To: design team
Subject: kick-off, waterproof fishing quadcopter

Surf anglers want to place bait beyond casting range and see where it lands. We will sell them a ready-to-fly quadcopter that carries a baited line out to sea, drops it on a radio command and flies home. We plan 2,500 a year.

**Use**
- Carries 1.2 kg of bait, sinker and line pull.
- Flies 21 minutes without bait.
- Works up to 500 m from the beach, with a live picture from level to straight down.
- Lives in salt spray, sun and sand. Sealed to IP67.
- May land on the sea without bait: it must float upright and be fit to fly again.
- May land on sand with its whole weight, 30 N, on one foot.
- The angler changes the battery on the beach with bare hands, and must be able to make the aircraft dead before opening it.

**Fits**
- 480 mm between diagonally opposite motor axes, the class that our dealers stock propellers for.
- With propellers off, no more than 450 x 450 mm and 330 mm high, for the car boot.
- No more than 3.3 kg with battery, without bait.
- 22.2 V six-cell packs, for the chargers we already sell.
- Our present 1080p action camera, 59 x 41 x 25 mm and 62 g. It is not waterproof.

**Money and means**
Works cost must stay under 450 dollars, with tooling spread over two years' output. We are a small maker of radio-controlled aircraft. Our tools must open in one straight line, since side actions are beyond the budget. Assembly is by hand, with screwdrivers and simple jigs.

Please come back with a layout, the loads behind it, a plan for making it, and a plain list of what it does not meet.

The designer's answer:

**What the sea and the bait ask for**

The mass budget is 2,740 g, but the pieces are estimated to add up to about 3,000 g, so I size with 3.0 kg. With bait that is 4.2 kg, or 41 N. The other cases are 12 N on the release, 30 N on one foot, and a metre of water.

**1. The hull is frame and float at once**

A carbon frame with separate floats is the usual answer. To carry 3.0 kg, four floats need 0.75 litre each, which means balls 113 mm across that catch the wind and block the camera. A frame inside a shell pays for the structure twice. Two ASA mouldings with 2.5 mm walls do both jobs and serve the cost aim. The hull is 198 mm across its waist and 88 mm deep, with four arms that end in motor pods.

At full thrust an arm carries 20 N x 98 mm = 2.0 N m at the inner end of its cooling window. Over a lever of 40 mm between crown and belly that is 49 N in each skin, or 2 MPa on a strip 10 mm wide.

**2. Propellers as large as the diagonal allows**

Neighbouring motors stand 339 mm apart. 14-inch propellers (356 mm) would collide. 12-inch ones give about 0.73 of the thrust of 13-inch ones at equal speed. I take 13 x 5.5 inch, 330 mm across, and accept 9 mm between tips.

The bait hangs 84 mm behind the middle, so each rear rotor lifts (41.2/2 + 11.8 x 84/339)/2 = 11.8 N. The propeller gives about 20 N at 7,000 rpm, a reserve of 1.7. Its torque is 0.37 N m at the peak and 0.37 x 11.8/20 = 0.22 N m in a loaded hover, against a motor rated at 0.25.

At 380 rpm/V the motor gives 0.025 N m per ampere, so the peak takes 15 A. Four motors draw 60 A, and the 6,100 mAh, 15C pack can give 91 A.

**3. The motors run wet**

A motor inside the pod needs a rotating seal at 7,000 rpm, which drags and wears. Instead, potted stators stand outside on turned aluminium feet, with sealed stainless bearings, and water drains through them. Only wires and sealed screws enter the hull. The wires lie apart in a moulded well filled with silicone resin.

Four M3 screws per foot pull on a 30 mm aluminium backing plate, so that the 3 mm pod floor is not loaded at four points. Clockwise rotors get left-hand threads, so drag tightens every propeller nut.

**4. Every joint in the hull has its own seal**

- **Seam:** a tongue leaves 1.5 mm for a 2 mm silicone cord, a 25% squeeze. Twenty screws close it, each with an O-ring.
- **Hatch:** the opening is 77 x 140 mm, because it must pass the pack, 73 mm wide, and its tray, 137 mm long with the plugs' clip. Six thumbscrews squeeze a 3 mm sponge gasket to 1.8 mm, where stops meet the seat.
- **Air:** a membrane vent lets the barometer breathe.

**5. The bait hangs on a pin, not on the servo**

A hook on the servo's 12 mm crank would load it with 12 N x 12 mm = 0.14 N m for the whole flight. Here a 3 mm stainless pin crosses a slot in an acetal guide, which carries the line. The servo only slides the pin 12 mm. I allow 10 N for friction and grit; the servo can push at least 0.98/0.012 = 82 N. In the pin, 12 N over the 6 mm slot gives 18 N mm, or 7 MPa.

**6. The camera looks through a bowl**

A flat window cannot serve both the level and the downward view. A clear polycarbonate bowl of 71 mm inner radius does. The camera tilts 0 to 90 degrees in a fork on four rubber dampers. A collar sets the bowl 34 mm below the belly, so the level lens sees under the hull.

**7. Splayed legs keep the bowl off the sand**

Carbon rods of 6 mm, splayed 34 degrees, leave 30 mm under the bowl. With 30 N on one foot, the rod sees 30 x 90 mm = 2.7 N m at the socket's mouth, or 128 MPa, which carbon rod bears easily. The socket's toe lies outboard, so its two inboard screws share 30 x 86/25 = 103 N.

**8. Heat and current in a sealed box**

Speed controllers inside closed plastic would cook. Each one, and the video transmitter, sits on a finned casting that closes a window in the hull's underside.

A hand switch for 60 A would be bulky. A small latching button instead closes the gate circuit of four MOSFETs in the pack's return, so it cuts every drive without software. It sits under the hull, 97 mm below the blades; on the hatch it would lie 37 mm from the rear propellers' discs. An 80 A fuse protects the board.

**Cables**
- 12 AWG from pack to board, with slack so that the plugs are mated above the hatch.
- 16 AWG pairs to the speed controllers. The motors' 18 AWG wires end in plugs that reach the hatch.
- The satellite receiver's lead has a loop, so the hatch can be laid aside.
- Both aerials reach into the upper shell, above the waterline.

**How each piece is made at 2,500 a year**
- **Shells, hatch, puck, collar, tray:** injection moulded ASA, which stands sun. All tools open straight, so walls and bosses have draft. The upper shell's sprue scar stands in a hole of the hatch gasket.
- **Bowl:** moulded polycarbonate, polished tool.
- **Leg sockets:** moulded glass-filled nylon, which makes no galvanic pair with carbon; cross holes are drilled in a jig, which saves side actions.
- **Foot balls:** moulded foam.
- **Heat sinks (12,500):** die cast, powder coated but for the contact face and thread.
- **Motor feet, bells, shafts, nuts:** turned; aluminium is anodised and shaft journals are ground.
- **Backing plates (10,000):** stamped.
- **Thumbscrews (15,000):** cold headed, thread rolled.
- **Release frame, camera fork, link:** laser cut, the first two also bent. This needs no press tool, which serves the cost aim.
- **Release guide:** milled acetal. **Pin head:** turned, then milled.
- **Gasket and battery pad:** cut on steel-rule dies.
- **Power board:** four-layer FR4.
- **Bought:** stators and magnet rings, propellers, bearings, pack, controllers, radios, servos, camera, rods, vent, fittings and screws.

**Order of assembly**
1. Melt the inserts into the shells. Build the motors, screw them to the upper shell and pot their wires.
2. Fit fittings, heat sinks, speed controllers, radios, board and flight controller in the lower shell.
3. Lay cord and O-rings, close the shells, and plug in the motors through the hatch.
4. Fit collar, camera, bowl, legs and release.
5. Pass the hatch's lead through the gasket and plug it in while its socket is in reach. Fit tray and battery, then gasket and hatch. Test for leaks.
6. Fit the propellers last.

For service, the hatch gives access to pack and motor plugs. Release, legs and bowl unscrew from outside.

**Check against the brief**
- **1.2 kg payload:** met on paper; rear rotors need 11.8 of 20 N.
- **21 minutes:** not shown yet. The sum only just reaches it, on an estimated mass and hover power, and with a pack that its maker has yet to confirm. Hover power must be measured before release; a shortfall needs a lighter aircraft or more charge. At 2,740 g, hover takes about 270 W; at 3.0 kg it takes 270 x (3.0/2.74)^1.5 = 309 W. A 4,500 mAh pack holds 100 Wh, which would last 19 minutes to empty, and less with a reserve. The 6,100 mAh pack holds 6.1 x 22.2 = 135 Wh, and 135 x 0.8 / 309 = 0.35 h, or 21 minutes with a fifth kept in reserve. What a pack maker has to confirm is this charge, and 60 A, from six cells within 880 g and 73 x 113 x 42 mm.
- **500 m range:** to be tested.
- **View from level to straight down:** met, 0 to 90 degrees.
- **IP67, salt and sand:** to be tested. The open motors' bearings will need watching; the salt test must set how they are rinsed and when they are replaced.
- **Sun:** ASA stands it; the polycarbonate bowl needs a UV-stabilised grade, which is still to be specified.
- **Floats upright and flies again:** to be tested; the waterline is estimated 11 mm below the seam. A sinker over about 0.4 kg must be dropped before a water landing.
- **30 N on one foot:** rod and screw loads are low; socket and hull pads are to be drop-tested.
- **Battery by hand:** thumbscrews and a strap need no tool, but the torque that squeezes the gasket has to be worked out from the sponge's stiffness; the grip of wet fingers on the 9.5 mm screw heads is to be tested.
- **Dead before opening:** met on paper by the button. It lies beside the camera's collar, 97 mm below the blades, where a hand reaches it from underneath between two legs. The rotors must still be stopped by radio first.
- **480 mm diagonal:** met, 480 mm.
- **450 x 450 x 330 mm:** met, 402 x 395 x 292 mm.
- **3.3 kg:** likely but unproven; an estimated 3.0 kg leaves 0.3 kg, and the first aircraft must be weighed complete.
- **22.2 V pack and given camera:** the pack is met, with six cells. The camera fits at its bare 59 x 41 x 25 mm, but the frame that gives it pivot threads isn't in the model yet; it must be drawn, and the fork widened to suit.
- **Straight-opening tools:** met.
- **450 dollars:** not costed; parts, labour and tooling spread over 5,000 aircraft must be added up before tools are ordered. The one-piece frame and float, the plain tools, the stock rods and the laser-cut brackets serve it.

Other trade-offs: the bait makes the aircraft tail-heavy; the sprue scar leaves only about 3 mm of gasket beside a thumbscrew. Controller temperatures are untested and stay open: the heat sinks have to be checked against the losses in a loaded hover, in full sun, before release.

design.py (build123d, millimetres) builds the pieces and their assembly, and ends with product, the parts list, where each made piece names the folder of its shop programs. Part 1 of 3:

FILE: design.py
"""Waterproof fishing quadcopter with a 480 mm motor diagonal, a camera bowl and a servo bait release."""

import functools
import math

from build123d import *


# ---- Layout. The nose points to -y; heights in the hull count from the seam.
ARM_R = 240
ARM_ANGLES = (225, 315, 45, 135)  # front left, front right, rear right, rear left
BLADE_ANGLES = (-34, 34, -42, 47)
SEAM_Z = 194

# ---- Hull
WALL = 2.5
WAIST = 99
FLANK_R = 180
FLANK_CENTRE = WAIST + FLANK_R
POD_R = 28
BELT_H, BELT_PROUD, BELT_EDGE, BELT_BLEND, POD_BLEND = 4.5, 2.7, 1.2, 6, 8
# Rows along an arm: distance from the middle, height of the ridge, fullness of the section
CROWN_ROWS = [(0, 40, 2.8), (50, 38.5, 2.8), (90, 34, 2.6), (130, 26.5, 2.3), (170, 20, 2.3), (205, 15.5, 2.3), (235, 12, 2.3)]
BELLY_ROWS = [(0, 57, 3.3), (50, 55.5, 3.3), (90, 46, 2.8), (130, 35, 2.4), (170, 27.5, 2.3), (205, 21, 2.3), (235, 14, 2.2)]
BELLY = 47
POD_TOP, POD_BOTTOM, POD_SHOULDER, POD_STEP = 15.5, 22.5, 6, 10.5
MOTOR_SEAT, MOTOR_SEAT_D = 14, 31.5
MOTOR_FLOOR, BONDED_SEAL = 3, (7.5, 3.6, 1)  # a sealing washer under each motor screw's head
BACKING_D, BACKING_BORE, BACKING_T = 30, 8, 1.5  # spreads the motor screws' clamp over the pod's floor
SEAL_D, GROOVE_W, GROOVE_DEPTH, TONGUE_W, TONGUE_H = 2, 2.6, 2.5, 2.1, 1
SEAL_INSET = (BELT_PROUD + WALL) / 2
WAIST_SCREW, FLANK_SCREW = 86, (90, 61)
ARM_SCREW = 183
BOSS_D, PILOT_D, CLEAR_D, WELL_D, WELL_FLOOR, WELL_WALL = 6.6, 2.3, 3.4, 6.4, 3, 1.7
WELL_RING, WELL_RING_SEAT, WELL_RING_DEPTH = (3, 1), 5.3, 0.8  # O-ring round each shell screw
INSERT_D, INSERT_L, INSERT_HOLE, INSERT_BOSS = 4, 5, 7, 8.5
RIB_T, RIB_AT, RIB_GAP = 1.5, 148, 14
POD_RIBS, POD_RIB_PITCH, POD_RIB_Z = 5, 60, -3  # they lead the pod screw's pull to the seam
LEAD_AT, LEAD_D, LEAD_SLANT = 202.5, 2.3, 40
LEAD_PITCH, LEAD_BEND = 3.4, 9  # the three 18 AWG silicone wires lie apart in the resin
POT, POT_SHIFT, POT_Z, POT_H, POT_WALL = (9, 12), 1.5, 7, 7, 1.8  # the well that each motor's wires are potted in
PORT_AT, PORT_Z, PORT_THREAD, PORT_BOSS, PORT_FACE = (30, -82), -39, 8, 15, 12  # M8x1 fittings
FITTING_FLATS, FITTING_L, FITTING_GRIP, FITTING_NUT, FITTING_PLAY = 10, 12, 8.5, 2.5, 0.3  # each passes a plain hole to a nut
FITTING_SEAL, FITTING_GAP = 1, 0.8  # flat seal, free and squeezed

# ---- Hatch. Its heights count from the top of the arched seat.
SEAT_Z, ARCH_R = 41, 420
HATCH_X, HATCH_BOW, HATCH_Y, HATCH_CORNER, SEAT_INSET = 49.5, 2.5, 80, 6, 1.3
OPENING, OPENING_CORNERS = (77, 140), (5, 14)  # passes the battery and the tray; its front and rear corners differ, so the hatch fits one way only
GASKET_T, GASKET_GAP, GASKET_INSET, STOP_D = 3, 1.8, 1.3, 5.2  # sponge, which the thumbscrews squeeze until the stops round them meet the seat
LIP_T, LIP_PLAY, LIP_DEPTH, LIP_END = 1.6, 0.6, (2, 7), 67  # stiffens and locates the hatch; its depth along the sides and across the ends
THUMB_AT = [(sx * x, y) for sx in (-1, 1) for x, y in ((43, -73), (46, 0), (43, 73))]
SPRUE_AT, SPRUE_RELIEF = (45, 8), 4.6  # the upper shell's sprue scar stands in a hole of the gasket, with a sealing land on each side
PEDESTAL_D, PEDESTAL_H, SCOOP_D = 8, 1, 10.5
MAST_D, MAST_Z = 18.5, 26
SPIGOT_D, SPIGOT_H, SPIGOT_FLAT = 13.9, 10, 6  # the flat points the compass at the nose
TENT, TENT_SWEEP = (56, 87), (2, 1.3)  # across and along: where the hatch's rise dies out, and how hollow its slope is
VENT_Y, VENT_Z, VENT_BOSS, VENT_FLATS = -42, 13.5, 18, 15
VENT_THREAD = 12  # M12x1.5 vent
THUMB_D, THUMB_H, THUMB_NECK_D, THUMB_NECK_H, THUMB_L = 9.5, 5.5, 6, 3, 10
THUMB_KEY, THUMB_RECESS = 3, 2
PUCK_D, PUCK_NECK, PUCK_SPLIT, PUCK_H = 70, 16, 24, 7
PUCK_WALL, PUCK_LEDGE = 2, 23
MODULE_D, MODULE_PEG, MODULE_PEG_AT = 61, 2, [(-21, -18), (21, -18)]

# ---- Motor, size 4008. Its heights count from the seat on the pod.
FLANGE_D, FLANGE_H, COLUMN_D, MOTOR_PCD = 25, 4, 15, 19
STATOR_D, STATOR_H, STATOR_BORE, STATOR_Z, SLOTS, POLES = 40, 8, 12, 21, 18, 24
FOOT_H, FOOT_BORE, FOOT_RECESS, FOOT_DRAIN = 30, 7.5, 9.5, 2
SHAFT_D, BEARING_D, BEARING_W, LOWER_BEARING_Z = 4, 9, 4, 12  # 684 bearings
BEARING_PRESS, SHAFT_PLAY = 0.007, 0.01  # the outer rings are pressed in; the shaft slides through the inner rings
CAN_D, CAN_Z = 45, 19
RING_H, RING_BORE, MAGNET_T = 12, 43, 1.2
BELL_Z, BELL_TOP, BELL_LIP, HUB_D, HUB_H, PROP_Z = 32, 35, 1.5, 18, 7, 41
BELL_EDGE, BELL_NECK = 2.5, 14
STUD_D, STUD_TOP, STUD_THREAD, SHAFT_COLLAR, BELL_PRESS = 6, 56, 7.5, 7.6, 0.03  # M6 propeller seat
END_SCREW, END_SCREW_L, END_HOLE, END_GAP, SPACER = 2.5, 5, 8.5, 0.3, (5.5, 4.1)
NUT_D, NUT_H, NUT_SKIRT, NUT_TIP_R = 18.5, 17, 3, 5.5
NUT_THREAD, NUT_HOLE = 9.5, 12
# Blade of a 1355 propeller: radius, leading edge (y, z), trailing edge (y, z), thickness
BLADE_ROWS = [(5, 5.5, 4.8, -5.5, 2, 3.4), (13, 9.5, 6.4, -8, 0.6, 3.6), (22, 13, 7.8, -12, -1.6, 3.4), (33, 15, 8.6, -15, -3.2, 3),
              (48, 15.5, 8.2, -15, -3.4, 2.7), (66, 14, 7.2, -13.5, -2.2, 2.4), (86, 12, 6.2, -12, -0.4, 2.1),
              (106, 10.5, 5.4, -10.5, 0.8, 1.8), (126, 9, 4.8, -9, 1.6, 1.5), (146, 7.5, 4.4, -7.5, 2.1, 1.3), (165, 6, 4, -6, 2.4, 1.1)]
TIP_R = 3.5

# ---- Legs
LEG_D, LEG_L, LEG_SPLAY, LEG_AT, LEG_PAD = 6, 183, 34, (82.5, 93), 26
LEG_HEADINGS = (180, 0, 12, 168)  # the rear legs rake back a little
BALL_D, BALL_HOLE = 32, 19
SOCKET_D, SOCKET_L, SOCKET_FLOOR, SOCKET_BORE = 11.5, 22, 3.5, 6.1
# The socket's plate has its screws inboard and its toe outboard, where a landing presses it on the hull
SOCKET_HEEL, SOCKET_SHOULDER, SOCKET_TOE, SOCKET_W, SOCKET_T, SOCKET_CORNER, GUSSET_T = -15, 6, 17.5, 27, 3.5, 4, 2.5
SOCKET_SCREWS, POCKET_PLAY, POCKET_FLOOR = (-9, 9), 0.5, 4
CLAMP_AT, CLAMP_LUG, CLAMP_W, CLAMP_SLIT, CLAMP_SCREW_L = (-8.5, -18), 12, 7.4, 1.8, 12
NUT_STOP = (5.5, 5.55)  # a flat beside the lug keeps the clamp's nut from turning

# ---- Collar, bowl and camera
COLLAR_R, COLLAR_H, COLLAR_BORE_R, RIM_R, RIM_T = 71, 34, 56, 79, 3
RIM_SCREW_R, RIM_SCREWS = 76, 8
COLLAR_SCREW_R, COLLAR_SCREWS = 61, 6
COLLAR_RING, BOWL_RING, RING_GROOVE = (132, 1.5), (143, 1.5), (2, 1.15)
BOWL_R, BOWL_SKIRT, RIM_INSERT, RIM_HOLE = 73, 10, 3, 2.4
BOWL_WALL = 2
CAMERA, LENS_D, LENS_L, CAMERA_DROP = (59, 25, 41), 20, 6, 57
FORK_T, FORK_W, FORK_BEND, FORK_EAR = 2, 28, 2, 10
DAMPER_D, DAMPER_H, DAMPER_STUD, DAMPERS = 8, 8, 4.5, (40, 38)
TILT_RANGE, TILT_PIVOT, TILT_PLAY, WASHER = 90, (4, 3), 0.25, (9, 4.3, 0.8)
TILT_SERVO, TILT_LUGS, TILT_NOSE, TILT_SHAFT = (23, 22, 12), 28, 6, 5.5  # micro servo
HORN_D, HORN_T, HORN_HUB, HORN_SCREWS = 20, 2, 4, 15
FORK_X = (-CAMERA[0] / 2 - WASHER[2] - 0.1, CAMERA[0] / 2 + HORN_HUB + 0.5 + TILT_NOSE - FORK_T)  # the legs' inner faces
GROMMET_AT, GROMMET_HOLE, GROMMET_BORE = [(-12, 48), (12, 48)], 7, 3

# ---- Bait release, behind the collar. Its heights count from the belly; the line hangs at x = 0, below the bowl's rim
SERVO, SERVO_LUGS, SERVO_NOSE, SERVO_SHAFT = (38.6, 34.9, 18.8), (48, 10), 8, 9.7
FRAME_T, FRAME_BEND, FRAME_X, FRAME_Y, FRAME_FRONT, FRAME_H, FRAME_STEP = 2, 2, (-21, 73), 94, 73, 50, (12, 38)
FRAME_SCREWS, FRAME_CORNER = [(-15, 80), (54, 78.5)], 3
CRANK_AT, CRANK_R, CRANK_SWING, CRANK_Y = (54, -35), 12, 60, 83.5
LINK_L, LINK_W, LINK_T, PIVOT_D, PIVOT_L = 16, 7, 1.5, 3, 2
PIN_D, PIN_L, PIN_Y, PIN_Z, PIN_HEAD_D, PIN_HEAD, PIN_FLAT = 3, 32, 84, -46, 6, (-13, 3.5), 4.2
PIN_GRIP, PIN_PRESS = 6, 0.02
GUIDE_X, GUIDE_Z, GUIDE_W, GUIDE_SLOT, GUIDE_SLOT_Z, GUIDE_CORNER, GUIDE_BORE = (-8, 15), (-52, -27), 14, 6, -42, 3, 3.1
GUIDE_SCREWS = [(-3, -32), (10, -32)]
SERVO_X = CRANK_AT[0] - SERVO_SHAFT
CRANK_TIP = (CRANK_AT[0] - CRANK_R * math.sin(math.radians(CRANK_SWING / 2)), CRANK_AT[1] - CRANK_R * math.cos(math.radians(CRANK_SWING / 2)))
LINK_TILT = math.degrees(math.asin((CRANK_TIP[1] - PIN_Z) / LINK_L))
PIN_EYE = CRANK_TIP[0] - LINK_L * math.cos(math.radians(LINK_TILT))

# ---- Electronics
BOARD, BOARD_Y, BOARD_T, BOARD_Z, BOARD_CORNER, POSTS, STANDOFF_H = (96, 96), -6, 1.6, -37.5, 4, (60, 72), 16
BATTERY, BATTERY_Y, STRAP_W, STRAP_T, PULL_TAB = (73, 113, 42), -8, 20, 1, (20, 35, 0.6)
TRAY_W, TRAY_T, TRAY_CORNER, TRAY_WINDOW, TRAY_WELL, TRAY_WELL_D = 72, 2.5, 2, (38, 50), 3.5, 6.5
TRAY_Z = BOARD_Z + BOARD_T + STANDOFF_H + TRAY_WELL
STRAP_SLOT, STRAP_SLOT_X = (3, 22), 28
END_STOP, END_STOP_X, END_STOP_PLAY = (12, 2, 13), 27, 0.5
PAD, PAD_T, PAD_SQUEEZED = (73, 108), 4, 3
BATTERY_PADS, BATTERY_PITCH, ESC_PADS, ESC_PITCH = (0, -47), 12, (40.5, 37), 6  # middles of the solder pad pairs
XT60, XT60_PLUG_L, XT60_PITCH, XT60_AT = (16, 16, 8), 8, 8, (-8, 59.2, 14)  # the mated pair lies in a clip behind the battery, and lifts out on its leads
CLIP_L, CLIP_T, CLIP_PLAY, CLIP_BARB = 12, 1.6, 0.1, (8, 0.5, 2)
ESC, ESC_Z, EAR_OUT, EAR_T = (60, 26, 12), -10, 5, 2
MR30, MR30_Z, MR30_GRIP = (11, 13, 6), 8, 5
# A heat sink closes a window under each speed controller and under the video transmitter
SINK_L, SINK_W, SINK_T, SINK_CORNER, SINK_LEDGE, SINK_SCREW, SINK_BOSS = 33, (31, 22), 2, 5, 3, 9, (6, 7.5)
FINS, FIN_PITCH, FIN_T, FIN_H, FIN_DRAFT, FIN_ROOT = 6, 4.4, 1.2, 14, 1.5, 0.5
SINK_AT, VIDEO_SINK_AT, VIDEO_SINK_Z = 156, 86.5, -34
HEADERS = {"controller": (-30, 20), "video": (-42, 28), "release": (-31, 28), "tilt": (31.5, 28), "button": (44, -28), "payload": (41.5, -48)}
CONTROLLER, RECEIVER, RECEIVER_X, TRANSMITTER = (33, 46, 19), (13, 44, 22), 57, (26, 24, 10)
SMA_D, SMA_L, RECEIVER_JACK, TRANSMITTER_JACK = 6.35, 6, (0, 15), (-16, 0)
RECEIVER_AERIAL, VIDEO_AERIAL = (52, 6, 31), (48, 12, 15)  # length, and the diameter and length of the radiating head

UP = (Align.CENTER, Align.CENTER, Align.MIN)
DOWN = (Align.CENTER, Align.CENTER, Align.MAX)


def polar(r, angle, across=0):
    """The point r along a ray at that angle, and so far to its left."""
    c, s = math.cos(math.radians(angle)), math.sin(math.radians(angle))
    return (r * c - across * s, r * s + across * c)


def slope(degrees):
    return math.tan(math.radians(degrees))


def peg(d, tip, root, draft=0.6):
    """A boss or core pin on the z axis: d across at its tip, and wider by its draft toward its root."""
    way = Plane((0, 0, tip), x_dir=(1, 0, 0), z_dir=(0, 0, root - tip))
    return Solid.make_cone(d / 2, d / 2 + abs(root - tip) * slope(draft), abs(root - tip), way)


def half_section(points, radii=None):
    """Half section of a round piece through (r, z) points; radii rounds the corners that it numbers."""
    with BuildSketch() as sketch:
        Polygon(*points, align=None)
        for corner, radius in (radii or {}).items():
            fillet(sketch.vertices().sort_by_distance((*points[corner], 0))[0], radius)
    return Plane.XZ * sketch.sketch


# ---------------------------------------------------------------- Hull

SHELL_SCREWS = {
    "waist": [polar(WAIST_SCREW, a + 45) for a in ARM_ANGLES],
    "flank": [polar(FLANK_SCREW[0], a + 45, side * FLANK_SCREW[1]) for a in ARM_ANGLES for side in (-1, 1)],
    "arm": [polar(ARM_SCREW, a) for a in ARM_ANGLES],
    "pod": [polar(ARM_R, a) for a in ARM_ANGLES],
}
SHELL_SCREW_AT = [at for ring in SHELL_SCREWS.values() for at in ring]
MOTOR_SCREW_AT = [(x + dx, y + dy) for x, y in SHELL_SCREWS["pod"] for dx, dy in (polar(MOTOR_PCD / 2, 90 * k) for k in range(4))]
LEG_SIDES = [(-1, -1), (1, -1), (1, 1), (-1, 1)]
LEG_PADS = [Location((sx * LEG_AT[0], sy * LEG_AT[1], -LEG_PAD), (0, 0, a)) for (sx, sy), a in zip(LEG_SIDES, LEG_HEADINGS)]
LEG_SCREW_AT = [tuple((pad * Pos(SOCKET_SCREWS[0], side * SOCKET_SCREWS[1])).position)[:2] for pad in LEG_PADS for side in (-1, 1)]
COLLAR_SCREW_AT = [polar(COLLAR_SCREW_R, 360 * (k + 0.5) / COLLAR_SCREWS) for k in range(COLLAR_SCREWS)]
RIM_SCREW_AT = [polar(RIM_SCREW_R, 360 * k / RIM_SCREWS) for k in range(RIM_SCREWS)]
DAMPER_AT = [(sx * DAMPERS[0] / 2, sy * DAMPERS[1] / 2) for sx, sy in LEG_SIDES]
POST_AT = [(sx * POSTS[0] / 2, sy * POSTS[1] / 2) for sx, sy in LEG_SIDES]
SINKS = [*(Rot(0, 0, a) * Pos(SINK_AT, 0, ESC_Z) for a in ARM_ANGLES), Rot(0, 0, ARM_ANGLES[3]) * Location((VIDEO_SINK_AT, 0, VIDEO_SINK_Z), (0, 0, -90))]
PORTS = [PORT_AT, (-PORT_AT[0], -PORT_AT[1]), (PORT_AT[1], PORT_AT[0]), (-PORT_AT[1], -PORT_AT[0])]  # payload socket, servo gland, status lamp, safety button


def along(rows, r, column):
    """A column of the rows at distance r, on a fair curve that is level in the middle of the hull."""
    knots = [(-rows[1][0], rows[1][column])] + [(row[0], row[column]) for row in rows]
    k = max(i for i in range(len(knots) - 1) if knots[i][0] <= r)
    rate = lambda a, b: (b[1] - a[1]) / (b[0] - a[0])
    (r0, v0), (r1, v1) = knots[k:k + 2]
    m0, m1 = rate(knots[k - 1], knots[k + 1]), rate(knots[k], knots[min(k + 2, len(knots) - 1)])
    t, span = (r - r0) / (r1 - r0), r1 - r0
    return (1 + 2 * t) * (1 - t) ** 2 * v0 + t * (1 - t) ** 2 * span * m0 + t * t * (3 - 2 * t) * v1 + t * t * (t - 1) * span * m1


def skin_height(rows, x, y, wall=0):
    """The skin rises from the four flank arcs to the ridges; it leaves the seam with a few degrees of draft."""
    flank, lean = FLANK_R + BELT_PROUD + wall, 0.005
    inside = lambda u, v: math.prod(math.dist((u, v), polar(FLANK_CENTRE, 90 * k)) ** 2 - flank ** 2 for k in range(4))
    r = math.hypot(x, y)
    share, power = max(inside(x, y) / inside(*polar(r, 45)), 0), 1 / along(rows, r, 2)
    return (along(rows, r, 1) - wall) * ((share + lean) ** power - lean ** power) / ((1 + lean) ** power - lean ** power)


def fourfold(faces, level):
    """The faces of half a flank, mirrored, patterned and closed by a flat face at that level."""
    faces = [face.rotate(Axis.Z, 90 * k) for k in range(4) for face in [*faces, *(half.mirror(Plane.XZ) for half in faces)]]
    flat = Face(Wire([edge for edge in Shell(faces).edges() if abs((edge @ 0.5).Z - level) < 0.001]))
    return Solid(Shell([*faces, flat])).fix()


def skin(rows, side, wall=0):
    """Body and arms above (1) or below (-1) the seam: each half flank is lofted through a fan of sections."""
    fan, sections, steps, ribs = 54, 18, 14, []
    for k in range(sections + 1):
        angle = fan * k / sections
        rim, ridge = FLANK_R + BELT_PROUD + wall, FLANK_CENTRE / sum(polar(1, angle))
        plan = [polar(rim + (ridge - rim) * (i / steps) ** 2.2, angle) for i in range(steps + 1)]
        points = [(FLANK_CENTRE - u, v, side * skin_height(rows, FLANK_CENTRE - u, v, wall) if i else 0) for i, (u, v) in enumerate(plan)]
        ribs.append(Edge.make_spline(points, parameters=list(range(steps + 1))))
    foot, top = ribs[-1] @ 0, ribs[-1] @ 1
    end = Face(Wire([ribs[-1], Edge.make_line(top, (top.X, top.Y, 0)), Edge.make_line((top.X, top.Y, 0), foot)]))
    return fourfold([Shell.make_loft([Wire([rib]) for rib in ribs]).faces()[0], end], 0)


def hull_outline(inset):
    """The belt in plan: four flank arcs blended into four pods."""
    with BuildSketch() as plan:
        Circle(ARM_R - 8)
        with PolarLocations(FLANK_CENTRE, 4):
            Circle(FLANK_R + inset, mode=Mode.SUBTRACT)
        with PolarLocations(ARM_R, 4, 45):
            Circle(POD_R - inset)
        fillet([v for v in plan.vertices() if ARM_R - POD_R < math.hypot(v.X, v.Y) < ARM_R - 10 and abs(abs(v.X) - abs(v.Y)) > 10], BELT_BLEND + inset)
    return plan.sketch


def seal_track(width):
    return hull_outline(SEAL_INSET - width / 2) - hull_outline(SEAL_INSET + width / 2)


def belt(side):
    with BuildPart() as band:
        extrude(hull_outline(0), BELT_H, dir=(0, 0, side), taper=2)
        fillet(band.faces().sort_by(Axis.Z)[-1 if side > 0 else 0].edges(), BELT_EDGE)
    return band.part


def star(rows, side, pod, wall=0):
    """The skin with a pod on each arm."""
    with BuildPart() as round_end:
        revolve(pod, Axis.Z)
    with BuildPart() as body:
        add(skin(rows, side, wall))
        with PolarLocations(ARM_R, 4, 45):
            add(round_end.part)
    return body.part


def blended(body, side):
    """The body from inside the belt on, with each arm blended into its pod."""
    level, reach = side * (BELT_H - 1.5), ARM_R + POD_R
    on_cut = lambda p: min(abs(p.Y), abs(p.X - p.Y), abs(p.Z - level)) < 0.01
    with BuildPart() as eighth:
        add(body)
        with BuildSketch(Plane.XY.offset(level)):
            Polygon((0, 0), (reach, 0), (reach, reach), align=None)
        extrude(amount=side * 70, mode=Mode.INTERSECT)
        fillet([edge for edge in eighth.edges().filter_by(GeomType.BSPLINE) if not on_cut(edge @ 0.5)], POD_BLEND)
    return fourfold([face for face in eighth.faces() if not on_cut(face.position_at(0.5, 0.5)) or face.geom_type != GeomType.PLANE], level)


def arch_z(y):
    return math.sqrt(ARCH_R ** 2 - y ** 2) - ARCH_R


def under_arch(top, reach=110):
    """All that lies under the hatch's arch when its crest stands at that height."""
    with BuildPart() as block:
        with BuildSketch(Plane.YZ):
            with BuildLine():
                ThreePointArc((-reach, top + arch_z(reach)), (0, top), (reach, top + arch_z(reach)))
                Polyline((reach, top + arch_z(reach)), (reach, top - 60), (-reach, top - 60), (-reach, top + arch_z(reach)))
            make_face()
        extrude(amount=reach, both=True)
    return block.part


def hatch_outline(inset):
    x, y = HATCH_X - inset, HATCH_Y - inset
    with BuildSketch() as plan:
        with BuildLine():
            for side in (-1, 1):
                ThreePointArc((side * x, -y), (side * (x + HATCH_BOW), 0), (side * x, y))
                Line((-x, side * y), (x, side * y))
        make_face()
        fillet(plan.vertices(), HATCH_CORNER - inset)
    return plan.sketch


def hatch_seat(wall):
    root = 18
    with BuildPart() as seat:
        loft([Pos(0, 0, root) * hatch_outline(wall + SEAT_INSET - 1), Pos(0, 0, SEAT_Z + 1) * hatch_outline(wall + SEAT_INSET)], ruled=True)
        add(under_arch(SEAT_Z - wall), mode=Mode.INTERSECT)
    return seat.part


def opening_outline(inset):
    with BuildSketch() as plan:
        Rectangle(OPENING[0] - 2 * inset, OPENING[1] - 2 * inset)
        for end, radius in zip((0, -1), OPENING_CORNERS):
            fillet(plan.vertices().group_by(Axis.Y)[end], radius - inset)
    return plan.sketch


def drafted(outline, tip, root, draft=0.6):
    """A boss, rib or core with that outline at its tip, and wider by its draft toward its root."""
    with BuildPart() as prism:
        with BuildSketch(Plane.XY.offset(tip)):
            add(outline)
        extrude(amount=root - tip, taper=-draft)
    return prism.part


def rounded_rectangle(size, corner=0, at=(0, 0)):
    with BuildSketch() as plan:
        with Locations(at):
            Rectangle(*size)
        if corner:
            fillet(plan.vertices(), corner)
    return plan.sketch


def rib(start, end, tip, root):
    """A rib along x."""
    return drafted(rounded_rectangle((end - start, RIB_T), at=((start + end) / 2, 0)), tip, root)


def pot(grow, tip, root):
    """The well for a motor's wires, on an arm that lies along x; the wires leave its floor at x = 0."""
    return drafted(rounded_rectangle([side + 2 * grow for side in POT], 3 + grow, (POT_SHIFT, 0)), tip, root, 1)


def socket_outline(grow, heel=SOCKET_HEEL):
    """A leg socket's plate, with its toe toward +x."""
    with BuildSketch() as plan:
        half = SOCKET_W / 2
        Polygon((heel, -half), (SOCKET_SHOULDER, -half), (SOCKET_TOE, 0), (SOCKET_SHOULDER, half), (heel, half), align=None)
        if grow:
            offset(amount=grow, kind=Kind.INTERSECTION)
        fillet(plan.vertices(), SOCKET_CORNER + grow)
    return plan.sketch


def lug_outline(grow):
    """Room for a socket's clamp lug, in the two pockets where it faces the deep side of the hull."""
    return rounded_rectangle((CLAMP_W + 6 + 2 * grow, CLAMP_LUG - 2 + 2 * grow), 2 + grow, (CLAMP_W - 1, -CLAMP_LUG / 2 - 2))


def sink_outline(inset):
    """A heat sink's flange, which narrows with the arm."""
    with BuildSketch() as plan:
        x, (wide, narrow) = SINK_L / 2, (w / 2 for w in SINK_W)
        Polygon((-x, -wide), (x, -narrow), (x, narrow), (-x, wide), align=None)
        if inset:
            offset(amount=-inset, kind=Kind.INTERSECTION)
        fillet(plan.vertices(), SINK_CORNER - inset)
    return plan.sketch


def thumb_insert_z(y):
    return SEAT_Z + arch_z(abs(y) + INSERT_D / 2)


@functools.cache
def upper_outside():
    r = POD_R - BELT_PROUD
    pod = half_section([(0, 0), (r, 0), (r - 1, POD_TOP), (0, POD_TOP)], {2: POD_SHOULDER})
    with BuildPart() as body:
        add(blended(star(CROWN_ROWS, 1, pod), 1))
        add(belt(1))
        add(hatch_seat(0))
        extrude(seal_track(TONGUE_W), TONGUE_H, dir=(0, 0, -1))
        with PolarLocations(ARM_R, 4, 45):
            add(peg(MOTOR_SEAT_D, MOTOR_SEAT, POD_TOP + 1, 15), mode=Mode.SUBTRACT)
        with Locations(*MOTOR_SCREW_AT):
            add(peg(CLEAR_D, MOTOR_SEAT - MOTOR_FLOOR - 1, POD_TOP), mode=Mode.SUBTRACT)
        for x, y in THUMB_AT:
            with Locations((x, y)):
                add(peg(INSERT_D, thumb_insert_z(y) - INSERT_HOLE, SEAT_Z + 1, 0.05), mode=Mode.SUBTRACT)
        with PolarLocations(LEAD_AT, 4, 45):
            add(pot(0, POT_Z, POD_TOP + 3), mode=Mode.SUBTRACT)
            with GridLocations(0, LEAD_PITCH, 1, 3):
                add(peg(LEAD_D + 0.05, POT_Z - POT_WALL - 1, POT_Z + 1), mode=Mode.SUBTRACT)
    return body.part


@functools.cache
def upper_room():
    r, ceiling = POD_R - BELT_PROUD - WALL, MOTOR_SEAT - MOTOR_FLOOR
    pod = half_section([(0, 0), (r, 0), (r - 0.8, POD_TOP - WALL), (MOTOR_SEAT_D / 2 + WALL, POD_TOP - WALL), (MOTOR_SEAT_D / 2 + 1, ceiling), (0, ceiling)], {2: 3})
    with BuildPart() as room:
        add(star(CROWN_ROWS, 1, pod, WALL))
        add(hatch_seat(WALL))
        add(drafted(opening_outline(0), SEAT_Z + 2, SEAT_Z - 14, 1))
        for x, y in THUMB_AT:
            with Locations((x, y)):
                add(peg(INSERT_BOSS + 0.5, thumb_insert_z(y) - INSERT_HOLE - 2, SEAT_Z), mode=Mode.SUBTRACT)
        with PolarLocations(RIB_AT, 4, 45), PolarLocations(0, 2, 90):
            add(rib(RIB_GAP / 2, 30, ESC_Z + ESC[2] + 0.3, SEAT_Z), mode=Mode.SUBTRACT)
        with Locations(*SHELL_SCREW_AT):
            add(peg(BOSS_D, 0, SEAT_Z), mode=Mode.SUBTRACT)
        for name, ring in SHELL_SCREWS.items():
            depth = ceiling if name == "pod" else round(skin_height(CROWN_ROWS, *ring[0], WALL)) - 1
            with Locations(*ring):
                add(peg(PILOT_D - 0.2, depth, 0))
        with PolarLocations(LEAD_AT, 4, 45):
            add(pot(POT_WALL, POT_Z - POT_WALL, POD_TOP + 3), mode=Mode.SUBTRACT)
    return room.part


def make_upper_shell():
    with BuildPart() as shell:
        add(upper_outside())
        add(upper_room(), mode=Mode.SUBTRACT)
    return shell.part


@functools.cache
def lower_outside():
    r = POD_R - BELT_PROUD
    pod = half_section([(0, 0), (r - 0.5, 0), (r - 1.7, -POD_BOTTOM), (0, -POD_BOTTOM)], {2: POD_SHOULDER})
    with BuildPart() as band:
        revolve(half_section([(0, 0), (r, 0), (r - 0.4, -POD_STEP), (r - 1.9, -POD_STEP - 1.5), (0, -POD_STEP - 1.5)]), Axis.Z)
    with BuildPart() as body:
        add(blended(star(BELLY_ROWS, -1, pod), -1))
        with PolarLocations(ARM_R, 4, 45):
            add(band.part)
        split(bisect_by=Plane.XY.offset(-BELLY), keep=Keep.TOP)
        add(belt(-1))
        with Locations(*LEG_PADS):
            add(drafted(socket_outline(0), 0, 12, 2))
            add(drafted(socket_outline(POCKET_PLAY), 0, -20, 2), mode=Mode.SUBTRACT)
        with Locations(*LEG_PADS[::2]):
            add(drafted(lug_outline(0), 0, -20, 2), mode=Mode.SUBTRACT)
        with Locations(*SINKS):
            add(drafted(sink_outline(SINK_LEDGE), 0, -40, 1), mode=Mode.SUBTRACT)
        with Locations(*LEG_SCREW_AT):
            add(peg(INSERT_D, INSERT_HOLE - LEG_PAD, -BELLY, 0.05), mode=Mode.SUBTRACT)
        with Locations(*FRAME_SCREWS):
            add(peg(INSERT_BOSS, -BELLY, -25))
            add(peg(INSERT_D, INSERT_HOLE + 1 - BELLY, -BELLY - 1, 0.05), mode=Mode.SUBTRACT)
        with Locations(*PORTS):
            add(peg(PORT_FACE, PORT_Z, -20))
            add(peg(PORT_FACE + 1, PORT_Z, -BELLY - 1, 2), mode=Mode.SUBTRACT)
        with Locations(*SHELL_SCREW_AT):
            add(peg(WELL_D, -WELL_FLOOR, -BELLY - 1), mode=Mode.SUBTRACT)
            add(peg(CLEAR_D - 0.1, 0, -WELL_FLOOR - 1), mode=Mode.SUBTRACT)
        with Locations(*COLLAR_SCREW_AT):
            add(peg(PILOT_D - 0.1, 8.5 - BELLY, -BELLY - 1), mode=Mode.SUBTRACT)
        with Locations(*DAMPER_AT):
            add(peg(INSERT_D, INSERT_L + 1 - BELLY, -BELLY - 1, 0.05), mode=Mode.SUBTRACT)
        with Locations(*GROMMET_AT):
            add(peg(GROMMET_HOLE, WALL + 1 - BELLY, -BELLY - 1), mode=Mode.SUBTRACT)
    return body.part


@functools.cache
def lower_room():
    r, floor = POD_R - BELT_PROUD - WALL, WALL - BELLY
    pod = half_section([(0, 0), (r, 0), (r - 1.7, WALL - POD_BOTTOM), (0, WALL - POD_BOTTOM)], {2: POD_SHOULDER - WALL})
    with BuildPart() as room:
        add(star(BELLY_ROWS, -1, pod, WALL))
        split(bisect_by=Plane.XY.offset(floor), keep=Keep.TOP)
        with Locations(*LEG_PADS):
            add(drafted(socket_outline(-WALL), POCKET_FLOOR, 14, 2))
            add(rib(-24, 24, LEG_PAD + ESC_Z, LEG_PAD - BELLY), mode=Mode.SUBTRACT)
        with Locations(*SINKS):
            add(drafted(sink_outline(0), -SINK_T, -40), mode=Mode.SUBTRACT)
            add(drafted(sink_outline(-0.3), -SINK_T, 1, 2))
        with PolarLocations(ARM_R, 4, 45), PolarLocations(0, POD_RIBS, -POD_RIB_PITCH * (POD_RIBS - 1) / 2, POD_RIB_PITCH * POD_RIBS):
            add(rib(WELL_D / 2, POD_R, POD_RIB_Z, -POD_BOTTOM), mode=Mode.SUBTRACT)
        with Locations(*SHELL_SCREW_AT):
            add(peg(WELL_D + 2 * WELL_WALL, 0, -BELLY), mode=Mode.SUBTRACT)
            add(peg(WELL_RING_SEAT, -WELL_RING_DEPTH, 0))
        with Locations(*LEG_PADS):
            add(drafted(socket_outline(POCKET_PLAY + WALL), POCKET_FLOOR, -20, 2), mode=Mode.SUBTRACT)
        with Locations(*LEG_PADS[::2]):
            add(drafted(lug_outline(WALL), POCKET_FLOOR, -20, 2), mode=Mode.SUBTRACT)
        with Locations(*LEG_SCREW_AT):
            add(peg(INSERT_BOSS - 0.5, INSERT_HOLE + 2.5 - LEG_PAD, -BELLY), mode=Mode.SUBTRACT)
        with Locations(*FRAME_SCREWS):
            add(peg(INSERT_BOSS - 0.5, INSERT_HOLE + 1 + WALL - BELLY, -BELLY), mode=Mode.SUBTRACT)
        with Locations(*COLLAR_SCREW_AT):
            add(peg(BOSS_D, 10.5 - BELLY, -BELLY), mode=Mode.SUBTRACT)
        with Locations(*DAMPER_AT):
            add(peg(INSERT_BOSS - 0.5, INSERT_L + 3 - BELLY, -BELLY), mode=Mode.SUBTRACT)
        with Locations(*POST_AT):
            add(peg(INSERT_BOSS, BOARD_Z, -BELLY), mode=Mode.SUBTRACT)
            add(peg(INSERT_D, floor + 0.5, BOARD_Z + 1, 0.05))
        with Locations(*PORTS):
            add(peg(PORT_BOSS, PORT_Z + FITTING_GRIP, -BELLY), mode=Mode.SUBTRACT)
            add(peg(PORT_FACE, PORT_Z + FITTING_GRIP, -20))
            add(peg(PORT_THREAD + FITTING_PLAY, PORT_Z, -20))
        extrude(seal_track(GROOVE_W), GROOVE_DEPTH, dir=(0, 0, -1))
    return room.part


def make_lower_shell():
    with BuildPart() as shell:
        add(lower_outside())
        add(lower_room(), mode=Mode.SUBTRACT)
    return shell.part


def make_seam_seal():
    track = hull_outline(SEAL_INSET).wire()
    with BuildPart() as cord:
        with BuildSketch(Plane(track @ 0, z_dir=track % 0)):
            Circle(SEAL_D / 2)
        sweep(path=track)
    return cord.part


def make_lead_potting():
    """Resin as it sets in the well, round three wires that curve up from the floor toward the motor."""
    with BuildPart() as resin:
        add(pot(0, POT_Z, POT_Z + POT_H))
        with BuildSketch(Plane.XY.offset(POT_Z)):
            with GridLocations(0, LEAD_PITCH, 1, 3):
                Circle(LEAD_D / 2)
        revolve(axis=Axis((LEAD_BEND, 0, POT_Z), (0, 1, 0)), revolution_arc=90, mode=Mode.SUBTRACT)
    return resin.part


def make_backing_plate():
    with BuildPart() as plate:
        Cylinder(BACKING_D / 2, BACKING_T, align=UP)
        Hole(BACKING_BORE / 2)
        with PolarLocations(MOTOR_PCD / 2, 4):
            Hole(CLEAR_D / 2)
    return plate.part


def sink_casting():
    """The flange's top face is at z = 0; the fins stand across the arm, in the propeller's wash."""
    root = FIN_H * slope(FIN_DRAFT)
    with BuildPart() as sink:
        add(drafted(sink_outline(0.1), -SINK_T, 0, 2))
        for k in range(FINS):
            x = FIN_PITCH * (k - (FINS - 1) / 2)
            width = SINK_W[0] + (SINK_W[1] - SINK_W[0]) * (x / SINK_L + 0.5) - 2 * (SINK_LEDGE + FIN_ROOT + 0.3 + root)
            add(drafted(rounded_rectangle((FIN_T, width), 0.5, (x, 0)), -SINK_T - FIN_H, -SINK_T, FIN_DRAFT))
        with Locations((SINK_SCREW, 0)):
            add(peg(SINK_BOSS[0], -SINK_T - SINK_BOSS[1], -SINK_T, 2))
        underside = sink.faces().filter_by(Plane.XY).sort_by(SortBy.AREA)[-2]
        fillet([edge for wire in underside.inner_wires() for edge in wire.edges()], FIN_ROOT)
    return sink.part


def make_heat_sink():
    with BuildPart() as sink:
        add(sink_casting())
        with Locations((SINK_SCREW, 0)):
            Hole(1.5, SINK_BOSS[1] - 2.5)
            Hole(1.25, SINK_BOSS[1] - 0.5)
    return sink.part


# ---------------------------------------------------------------- Hatch, mast and puck

def tent(drop):
    """All under the hatch's top face, which sweeps from the round mast down onto the arch through ever squarer rings."""
    rings, plate = [], GASKET_GAP + WALL
    for t in (-0.1, 0.05, 0.25, 0.5, 0.75, 1):
        a, b = (MAST_D / 2 + t * ((half if t > 0 else TENT[0]) - MAST_D / 2) for half in TENT)
        fullness, points = 2 + 4 * t * t, []
        for c, s in (polar(1, 10 * k) for k in range(36)):
            out = (abs(c) ** fullness + abs(s) ** fullness) ** (-1 / fullness)
            rise = (MAST_Z - plate) * (1 - t) ** (TENT_SWEEP[0] * c * c + TENT_SWEEP[1] * s * s)
            points.append((a * c * out, b * s * out, plate + arch_z(b * s * out) + rise - drop))
        rings.append(Wire([Edge.make_spline(points, periodic=True, parameters=list(range(37)))]))
    return Solid.extrude(Shell.make_loft(rings).faces()[0], (0, 0, -50))


def pedestal_z(y):
    return GASKET_GAP + WALL + PEDESTAL_H + arch_z(y)


def hatch_lip():
    """The wall that dips into the opening."""
    tip = arch_z(OPENING[1] / 2) - LIP_DEPTH[1]
    with BuildPart() as lip:
        add(drafted(opening_outline(LIP_PLAY + 0.1), tip, MAST_Z))
        add(drafted(opening_outline(LIP_PLAY + 0.1 + LIP_T), tip, MAST_Z, -0.6), mode=Mode.SUBTRACT)
    return lip.part


def spigot_flat(play):
    """What the flat takes off the front of the mast's spigot, from the mast's top upward."""
    with BuildPart() as waste:
        with BuildSketch(Plane.YZ):
            high, y = PUCK_NECK + 3, -SPIGOT_FLAT - play
            Polygon((y, 0), (y + high * slope(0.6), high), (-MAST_D, high), (-MAST_D, 0), align=None)
        extrude(amount=MAST_D / 2, both=True)
    return waste.part


@functools.cache
def hatch_outside():
    with BuildPart() as shallow:
        add(under_arch(-LIP_DEPTH[0]))
        add(drafted(rounded_rectangle((2 * HATCH_X, 2 * LIP_END)), 0, -20, 2), mode=Mode.INTERSECT)
    with BuildPart() as underside:
        add(hatch_lip())
        add(shallow.part, mode=Mode.SUBTRACT)
        for x, y in THUMB_AT:
            with Locations((x, y)):
                add(peg(STOP_D, arch_z(y) - 1, MAST_Z) - under_arch(0).moved(Pos(-x, -y)))
        add(under_arch(GASKET_GAP + 0.3), mode=Mode.INTERSECT)
    with BuildPart() as lid:
        add(tent(0))
        extrude(Pos(0, 0, -10) * hatch_outline(0), 10 + MAST_Z, dir=(0, 0, 1), mode=Mode.INTERSECT)
        add(peg(SPIGOT_D - 0.2, MAST_Z + SPIGOT_H, -10))
        with Locations((0, 0, MAST_Z)):
            add(spigot_flat(0), mode=Mode.SUBTRACT)
        for x, y in THUMB_AT:
            with Locations((x, y)):
                add(peg(SCOOP_D, pedestal_z(y) - 0.5, MAST_Z, 20), mode=Mode.SUBTRACT)
                add(peg(PEDESTAL_D, pedestal_z(y), -10, 2))
        with Locations((0, VENT_Y)):
            add(peg(VENT_BOSS, VENT_Z, -4, 1))
            add(peg(VENT_BOSS - 0.4, VENT_Z, MAST_Z, 3), mode=Mode.SUBTRACT)
        add(under_arch(GASKET_GAP), mode=Mode.SUBTRACT)
        add(underside.part)
        with Locations(*THUMB_AT):
            Hole(CLEAR_D / 2)
    return lid.part


@functools.cache
def hatch_room():
    with BuildPart() as room:
        add(tent(WALL + 0.4))
        with BuildSketch(Plane.XY.offset(-10)):
            add(opening_outline(-1.5))
        extrude(amount=10 + MAST_Z - WALL, taper=1, mode=Mode.INTERSECT)
        add(hatch_lip(), mode=Mode.SUBTRACT)
        add(peg(SPIGOT_D - 4.4, MAST_Z + SPIGOT_H, -10))
        with Locations((0, VENT_Y)):
            add(peg(VENT_BOSS + 3, VENT_Z - FITTING_GRIP, MAST_Z, 1), mode=Mode.SUBTRACT)
            add(peg(VENT_THREAD + FITTING_PLAY, VENT_Z, -9))
    return room.part


def make_hatch():
    with BuildPart() as hatch:
        add(hatch_outside())
        add(hatch_room(), mode=Mode.SUBTRACT)
    return hatch.part


def make_hatch_gasket():
    """Drawn at its free thickness, half of its 40% squeeze into the seat and half into the hatch."""
    with BuildPart() as plan:
        with BuildSketch(Plane.XY.offset(-10)):
            add(hatch_outline(GASKET_INSET))
            add(opening_outline(0), mode=Mode.SUBTRACT)
            with Locations(*THUMB_AT):
                Circle(STOP_D / 2 + 0.1, mode=Mode.SUBTRACT)
            with Locations(SPRUE_AT):
                Circle(SPRUE_RELIEF / 2, mode=Mode.SUBTRACT)
        extrude(amount=12, dir=(0, 0, 1))
        add(under_arch(GASKET_GAP / 2), mode=Mode.INTERSECT)
    with BuildPart() as gasket:
        thicken(plan.faces().filter_by(GeomType.CYLINDER).sort_by(SortBy.AREA)[-1], GASKET_T / 2, both=True)
    return gasket.part


def thumbscrew_profile(shank=3):
    top, r, edge = THUMB_NECK_H + THUMB_H, THUMB_D / 2, 0.5
    return [(0, -THUMB_L), (shank / 2 - 0.3, -THUMB_L), (shank / 2, 0.3 - THUMB_L), (shank / 2, 0), (THUMB_NECK_D / 2, 0), (THUMB_NECK_D / 2, THUMB_NECK_H),
            (r - edge, THUMB_NECK_H), (r, THUMB_NECK_H + edge), (r, top - edge), (r - edge, top), (0, top)]


def make_thumbscrew():
    with BuildPart() as screw:
        revolve(half_section(thumbscrew_profile()), Axis.Z)
        with BuildSketch(Plane.XY.offset(THUMB_NECK_H + THUMB_H)):
            RegularPolygon(THUMB_KEY / 2, 6, major_radius=False)
        extrude(amount=-THUMB_RECESS, mode=Mode.SUBTRACT)
    return screw.part


def make_puck_base():
    r, lip, bore = PUCK_D / 2, PUCK_D / 2 - PUCK_WALL - 0.1, SPIGOT_D / 2 + 0.05
    with BuildPart() as key:
        Cylinder(bore + 0.5, SPIGOT_H, align=UP)
        add(spigot_flat(0.05), mode=Mode.INTERSECT)
    with BuildPart() as base:
        revolve(half_section([(bore, 0), (MAST_D / 2, 0), (MAST_D / 2 + 0.2, PUCK_NECK), (r - 1.5, PUCK_SPLIT - 2.3), (r - 0.03, PUCK_SPLIT - 1.2), (r, PUCK_SPLIT), (lip, PUCK_SPLIT),
                         (lip - 0.05, PUCK_SPLIT + 2.5), (lip - 1.4, PUCK_SPLIT + 2.5), (lip - 1.5, PUCK_LEDGE), (r - 9, PUCK_LEDGE),
                         (bore + 0.2, PUCK_NECK + 1.7)], {2: 2, 11: 2}), Axis.Z)
        add(key.part)
        with Locations(*MODULE_PEG_AT):
            add(peg(MODULE_PEG, PUCK_LEDGE + 2, PUCK_LEDGE - 0.5))
    return base.part


def make_puck_lid():
    r = PUCK_D / 2
    with BuildPart() as lid:
        revolve(half_section([(0, PUCK_H), (r - 0.2, PUCK_H), (r, 0), (r - PUCK_WALL, 0), (r - PUCK_WALL - 0.1, PUCK_H - PUCK_WALL), (0, PUCK_H - PUCK_WALL)],
                        {1: 3.5, 4: 1.5}), Axis.Z)
    return lid.part


# ---------------------------------------------------------------- Motor and propeller

def foot_outer():
    """From the top face down to the flange's underside."""
    return [(STATOR_BORE / 2 - 0.3, FOOT_H), (STATOR_BORE / 2, FOOT_H - 0.3), (STATOR_BORE / 2, STATOR_Z), (COLUMN_D / 2, STATOR_Z), (COLUMN_D / 2, FLANGE_H),
            (FLANGE_D / 2 - 0.4, FLANGE_H), (FLANGE_D / 2, FLANGE_H - 0.4), (FLANGE_D / 2, 0)]


def foot_lower_bore():
    r = (BEARING_D - BEARING_PRESS) / 2
    return [(FOOT_RECESS / 2 + 0.3, 0), (FOOT_RECESS / 2, 0.3), (FOOT_RECESS / 2, LOWER_BEARING_Z - 0.8), (r, LOWER_BEARING_Z - 0.3),
            (r, LOWER_BEARING_Z + BEARING_W), (FOOT_BORE / 2, LOWER_BEARING_Z + BEARING_W)]


def foot_upper_bore():
    r = (BEARING_D - BEARING_PRESS) / 2
    return [(r + 0.3, FOOT_H), (r, FOOT_H - 0.3), (r, FOOT_H - BEARING_W), (FOOT_BORE / 2, FOOT_H - BEARING_W)]


def make_motor_foot():
    with BuildPart() as foot:
        revolve(half_section(foot_outer() + foot_lower_bore() + foot_upper_bore()[::-1]), Axis.Z)
        with PolarLocations(MOTOR_PCD / 2, 4):
            Cylinder(1.5, FLANGE_H, align=UP, mode=Mode.SUBTRACT)
        with Locations(Plane((0, 0, FLANGE_H / 2), z_dir=(1, 1, 0))):
            Hole(FOOT_DRAIN / 2)
    return foot.part


def bell_outer():
    r = CAN_D / 2
    return [(BELL_NECK / 2 - 0.3, PROP_Z), (BELL_NECK / 2, PROP_Z - 0.3), (BELL_NECK / 2, BELL_TOP), (r, BELL_TOP), (r, CAN_Z + RING_H)]


def bell_spigot():
    r, z = RING_BORE / 2 - 0.02, CAN_Z + RING_H
    return [(r - 0.3, z - BELL_LIP), (r, z - BELL_LIP + 0.3), (r, z)]


def bell_recess():
    return [(RING_BORE / 2 - 1.5, CAN_Z + RING_H - BELL_LIP), (RING_BORE / 2 - 1.5, BELL_Z), (STUD_D / 2 + 0.3, BELL_Z), (STUD_D / 2, BELL_Z + 0.3)]


def make_motor_bell():
    with BuildPart() as bell:
        revolve(half_section(bell_outer() + bell_spigot()[::-1] + bell_recess() + [(STUD_D / 2, PROP_Z)], {3: BELL_EDGE}), Axis.Z)
    return bell.part


def shaft_journal(stock=0):
    """From the lower end up to the collar; the shaft ends just inside the lower bearing, so that the end screw clamps inner rings and spacer to the collar."""
    r, z = (SHAFT_D - SHAFT_PLAY) / 2 + stock, LOWER_BEARING_Z + END_GAP
    return [(r - 0.2, z), (r, z + 0.2), (r, FOOT_H), (2.7, FOOT_H), (2.7, FOOT_H + 0.6), (SHAFT_COLLAR / 2, FOOT_H + 0.6)]


def shaft_stud(stock=0):
    """From the thread's tip down to the collar."""
    r, seat = STUD_D / 2, (STUD_D + BELL_PRESS) / 2 + stock
    return [(r - 0.7, STUD_TOP), (r, STUD_TOP - 0.7), (r, PROP_Z - 0.5), (seat, PROP_Z - 1), (seat, BELL_Z), (SHAFT_COLLAR / 2, BELL_Z)]


def make_motor_shaft():
    end = shaft_journal()[0][1]
    with BuildPart() as shaft:
        revolve(half_section([(0, end), *shaft_journal(), *shaft_stud()[::-1], (0, STUD_TOP)]), Axis.Z)
        with Locations(Plane((0, 0, end), z_dir=(0, 0, -1))):
            Hole(END_SCREW / 2, END_SCREW_L + 1)
            Hole(2.05 / 2, END_HOLE)
    return shaft.part


def make_left_motor_shaft():
    """The same shaft with a left-hand thread, for the rotors that turn clockwise."""
    return make_motor_shaft()


def nut_dome():
    """The ogive: its flank's radius, and the point where flank and tip meet."""
    r, rise = NUT_D / 2, NUT_H - NUT_TIP_R - NUT_SKIRT
    flank = (r * r + rise * rise - NUT_TIP_R ** 2) / (2 * (r - NUT_TIP_R))
    k = flank / (flank - NUT_TIP_R)
    return flank, (r - flank + (flank - r) * k, NUT_SKIRT + rise * k)


def make_prop_nut():
    r, (flank, meet) = NUT_D / 2, nut_dome()
    with BuildPart() as nut:
        with BuildSketch(Plane.XZ):
            with BuildLine():
                Polyline((0, NUT_H), (0, 0), (r - 0.3, 0), (r, 0.3), (r, NUT_SKIRT))
                RadiusArc((r, NUT_SKIRT), meet, -flank)
                RadiusArc(meet, (0, NUT_H), -NUT_TIP_R)
            make_face()
        revolve(axis=Axis.Z)
        with Locations(Plane((0, 0, 0), z_dir=(0, 0, -1))):
            Hole(STUD_D / 2, NUT_THREAD)
            Hole((STUD_D - 1) / 2, NUT_HOLE)
    return nut.part


def make_left_prop_nut():
    """The same nut with a left-hand thread."""
    return make_prop_nut()


def aerofoil(r, nose_y, nose_z, tail_y, tail_z, thick):
    nose, chord = Vector(r, nose_y, nose_z), Vector(0, tail_y - nose_y, tail_z - nose_z)
    lift = Vector(0, chord.Z, -chord.Y).normalized() * thick
    stations = ((1, 0.15, -0.15), (0.7, 0.5, -0.15), (0.35, 0.72, -0.25), (0.1, 0.5, -0.3))
    points = [nose + chord * t + lift * top for t, top, _ in stations] + [nose] + [nose + chord * t + lift * under for t, _, under in stations[::-1]]
    return Face(Wire([Edge.make_spline(points, parameters=[0, 2, 4, 5.8, 7, 8.2, 10, 12, 14]), Edge.make_line(points[-1], points[0])]))


@functools.cache
def make_propeller():
    """Turns anticlockwise, seen from above."""
    with BuildPart() as blade:
        loft([aerofoil(*row) for row in BLADE_ROWS])
        with BuildSketch(Plane.XY.offset(-10)) as tip:
            r, nose, _, tail, *_ = BLADE_ROWS[-1]
            Polygon((0, -30), (r - 20, -30), (r - 0.1, tail), (r - 0.1, nose), (r - 20, 30), (0, 30), align=None)
            fillet(tip.vertices().group_by(Axis.X)[-1], 2 * TIP_R)
        extrude(amount=25, mode=Mode.INTERSECT)
    with BuildPart() as propeller:
        Cylinder(HUB_D / 2, HUB_H, align=UP)
        with PolarLocations(0, 2):
            add(blade.part)
        Hole(STUD_D / 2 + 0.05)
    return propeller.part


def make_clockwise_propeller():
    with BuildPart() as propeller:
        add(mirror(make_propeller(), Plane.XZ, mode=Mode.PRIVATE))
    return propeller.part

def make_stator():
    with BuildPart() as stator:
        with BuildSketch():
            Circle(STATOR_D / 2)
            Circle(STATOR_D / 2 - 1.2, mode=Mode.SUBTRACT)
            with PolarLocations(STATOR_D / 2, SLOTS, 180 / SLOTS):
                Rectangle(4, 1.6, mode=Mode.SUBTRACT)
            with PolarLocations(14, SLOTS):
                Rectangle(10.5, 2)
            Circle(10)
            Circle(STATOR_BORE / 2 + 0.02, mode=Mode.SUBTRACT)
        extrude(amount=STATOR_H)
        with Locations((0, 0, STATOR_H / 2)), PolarLocations(15, SLOTS):
            Box(6.6, 3.7, STATOR_H + 4)
    return stator.part


def make_magnet_ring():
    with BuildPart() as ring:
        with BuildSketch():
            Circle(CAN_D / 2)
            Circle(RING_BORE / 2, mode=Mode.SUBTRACT)
        extrude(amount=RING_H)
        with Locations((0, 0, STATOR_Z - CAN_Z)), PolarLocations(RING_BORE / 2 - MAGNET_T / 2 + 0.1, POLES):
            Box(MAGNET_T + 0.2, 4.2, STATOR_H, align=UP)
    return ring.part


# ---------------------------------------------------------------- Legs

SOCKET_FACE = Plane.XY.rotated((0, LEG_SPLAY, 0))


def socket_moulding():
    """As moulded, along the leg's axis; its plate lies aslant by the splay."""
    with BuildPart() as socket:
        loft([SOCKET_FACE * socket_outline(0), SOCKET_FACE.offset(-SOCKET_T) * socket_outline(-0.1, SOCKET_HEEL + SOCKET_T * slope(LEG_SPLAY))], ruled=True)
        add(peg(SOCKET_D, -SOCKET_L, 6))
        add(drafted(rounded_rectangle((CLAMP_W, CLAMP_LUG), 1, (0, -CLAMP_LUG / 2)), -SOCKET_L, 6))
        add(drafted(rounded_rectangle(NUT_STOP, 0.3, (NUT_STOP[0] / 2, -NUT_STOP[1] / 2)), -SOCKET_L, 6))
        toe = SOCKET_FACE.from_local_coords((SOCKET_TOE - 3, 0, 0))
        loft([Pos(0, 0, 1 - SOCKET_L) * rounded_rectangle((SOCKET_D / 2 + 1, GUSSET_T - 0.3), at=(SOCKET_D / 4 + 0.5, 0)),
              Pos(0, 0, toe.Z) * rounded_rectangle((toe.X, GUSSET_T), at=(toe.X / 2, 0))], ruled=True)
        split(bisect_by=SOCKET_FACE, keep=Keep.BOTTOM)
        add(peg(SOCKET_BORE - 0.7, -SOCKET_FLOOR, -SOCKET_L), mode=Mode.SUBTRACT)
        add(drafted(rounded_rectangle((CLAMP_SLIT - 0.3, CLAMP_LUG + 1), at=(0, -CLAMP_LUG / 2 - 0.5)), -SOCKET_FLOOR - 2, -SOCKET_L), mode=Mode.SUBTRACT)
    return socket.part


def make_leg_socket():
    with BuildPart() as socket:
        add(socket_moulding())
        with Locations(Plane((0, 0, -SOCKET_L), z_dir=(0, 0, -1))):
            CounterSinkHole(SOCKET_BORE / 2, SOCKET_BORE / 2 + 0.5, SOCKET_L - SOCKET_FLOOR, 90)
        with Locations((0, 0, -SOCKET_FLOOR)):
            Cone(SOCKET_BORE / 2, 0, SOCKET_BORE / 2 / slope(59), align=UP, mode=Mode.SUBTRACT)
        with Locations(SOCKET_FACE), Locations((SOCKET_SCREWS[0], 0)), GridLocations(0, 2 * SOCKET_SCREWS[1], 1, 2):
            Hole(CLEAR_D / 2, SOCKET_T + 1)
        with Locations(Plane((0, *CLAMP_AT), z_dir=(1, 0, 0))):
            Hole(CLEAR_D / 2)
    return socket.part


def make_foot_ball():
    with BuildPart() as ball:
        Sphere(BALL_D / 2)
        with Locations((0, 0, BALL_D / 2)):
            Hole(LEG_D / 2 + 0.02, BALL_HOLE)
    return ball.part


# ---------------------------------------------------------------- Collar, bowl and camera fork

def make_collar():
    r, low = COLLAR_R, RIM_T - COLLAR_H
    with BuildPart() as collar:
        revolve(half_section([(COLLAR_BORE_R, 0), (r - 0.4, 0), (r + 0.1, low), (RIM_R - 0.05, low), (RIM_R, -COLLAR_H), (r + 0.15 - WALL, -COLLAR_H),
                         (r - 0.35 - WALL, -RIM_T), (COLLAR_BORE_R + 0.05, -RIM_T)], {2: 1, 6: 1}), Axis.Z)
        for (bore, cord), z, way in ((COLLAR_RING, 0, -1), (BOWL_RING, -COLLAR_H, 1)):
            with BuildSketch(Plane.XY.offset(z)):
                Circle((bore + cord + RING_GROOVE[0]) / 2)
                Circle((bore + cord - RING_GROOVE[0]) / 2, mode=Mode.SUBTRACT)
            extrude(amount=way * RING_GROOVE[1], mode=Mode.SUBTRACT)
        with Locations(*COLLAR_SCREW_AT):
            Hole(CLEAR_D / 2)
        with Locations(*RIM_SCREW_AT):
            Hole(RIM_INSERT / 2)
    return collar.part


def make_bowl():
    inner, lean = BOWL_R - BOWL_WALL, 0.2
    with BuildPart() as bowl:
        with BuildSketch(Plane.XZ) as wall:
            with BuildLine():
                Polyline((inner, -BOWL_SKIRT), (inner + lean, 0), (RIM_R, 0), (RIM_R - 0.05, -RIM_T), (BOWL_R + lean, -RIM_T), (BOWL_R, -BOWL_SKIRT))
                RadiusArc((BOWL_R, -BOWL_SKIRT), (0, -BOWL_SKIRT - BOWL_R), BOWL_R)
                Line((0, -BOWL_SKIRT - BOWL_R), (0, -BOWL_SKIRT - inner))
                RadiusArc((0, -BOWL_SKIRT - inner), (inner, -BOWL_SKIRT), -inner)
            make_face()
            fillet(wall.vertices().sort_by_distance((BOWL_R, -RIM_T, 0))[0], 0.7)
        revolve(axis=Axis.Z)
        with Locations(*RIM_SCREW_AT):
            Hole(RIM_HOLE / 2)
    return bowl.part


TILT_WINDOW = (TILT_SERVO[2] + 0.6, TILT_SERVO[0] + 0.6)
TILT_LUG_Z = [TILT_SHAFT + side * TILT_LUGS / 2 for side in (-1, 1)]  # above the pivot


def fork_ears():
    with BuildSketch() as ears:
        with GridLocations(DAMPERS[0], 0, 2, 1):
            SlotCenterToCenter(DAMPERS[1], FORK_EAR, rotation=90)
    return ears.sketch


def make_camera_fork():
    """Hangs on the dampers; its heights count from the belly. The left leg is the camera's pivot, the right one carries the servo."""
    (left, right), top, low = FORK_X, -DAMPER_H, -CAMERA_DROP - FORK_W / 2
    with BuildPart() as fork:
        with BuildSketch(Plane.XZ) as side:
            Polygon((left - FORK_T, low), (left, low), (left, top - FORK_T), (right, top - FORK_T), (right, low), (right + FORK_T, low), (right + FORK_T, top),
                    (left - FORK_T, top), align=None)
            fillet(side.vertices().group_by(Axis.Y)[-1], FORK_BEND + FORK_T)
            fillet([v for v in side.vertices() if abs(v.Y - top + FORK_T) < 0.01], FORK_BEND)
        extrude(amount=FORK_W / 2, both=True)
        fillet(fork.edges().filter_by(Axis.X).group_by(Axis.Z)[0], FORK_W / 2 - 1)
        extrude(Pos(0, 0, top) * fork_ears(), FORK_T, dir=(0, 0, -1))
        with Locations(*DAMPER_AT):
            Hole(CLEAR_D / 2)
        with Locations(Plane((left, 0, -CAMERA_DROP), z_dir=(1, 0, 0))):
            Hole((TILT_PIVOT[0] + TILT_PLAY) / 2, FORK_T)
        with BuildSketch(Plane.YZ.shift_origin((0, 0, -CAMERA_DROP)).offset(right)):
            with Locations((0, TILT_SHAFT)):
                Rectangle(*TILT_WINDOW)
            with Locations(*[(0, z) for z in TILT_LUG_Z]):
                Circle(1)
        extrude(amount=FORK_T, mode=Mode.SUBTRACT)
    return fork.part
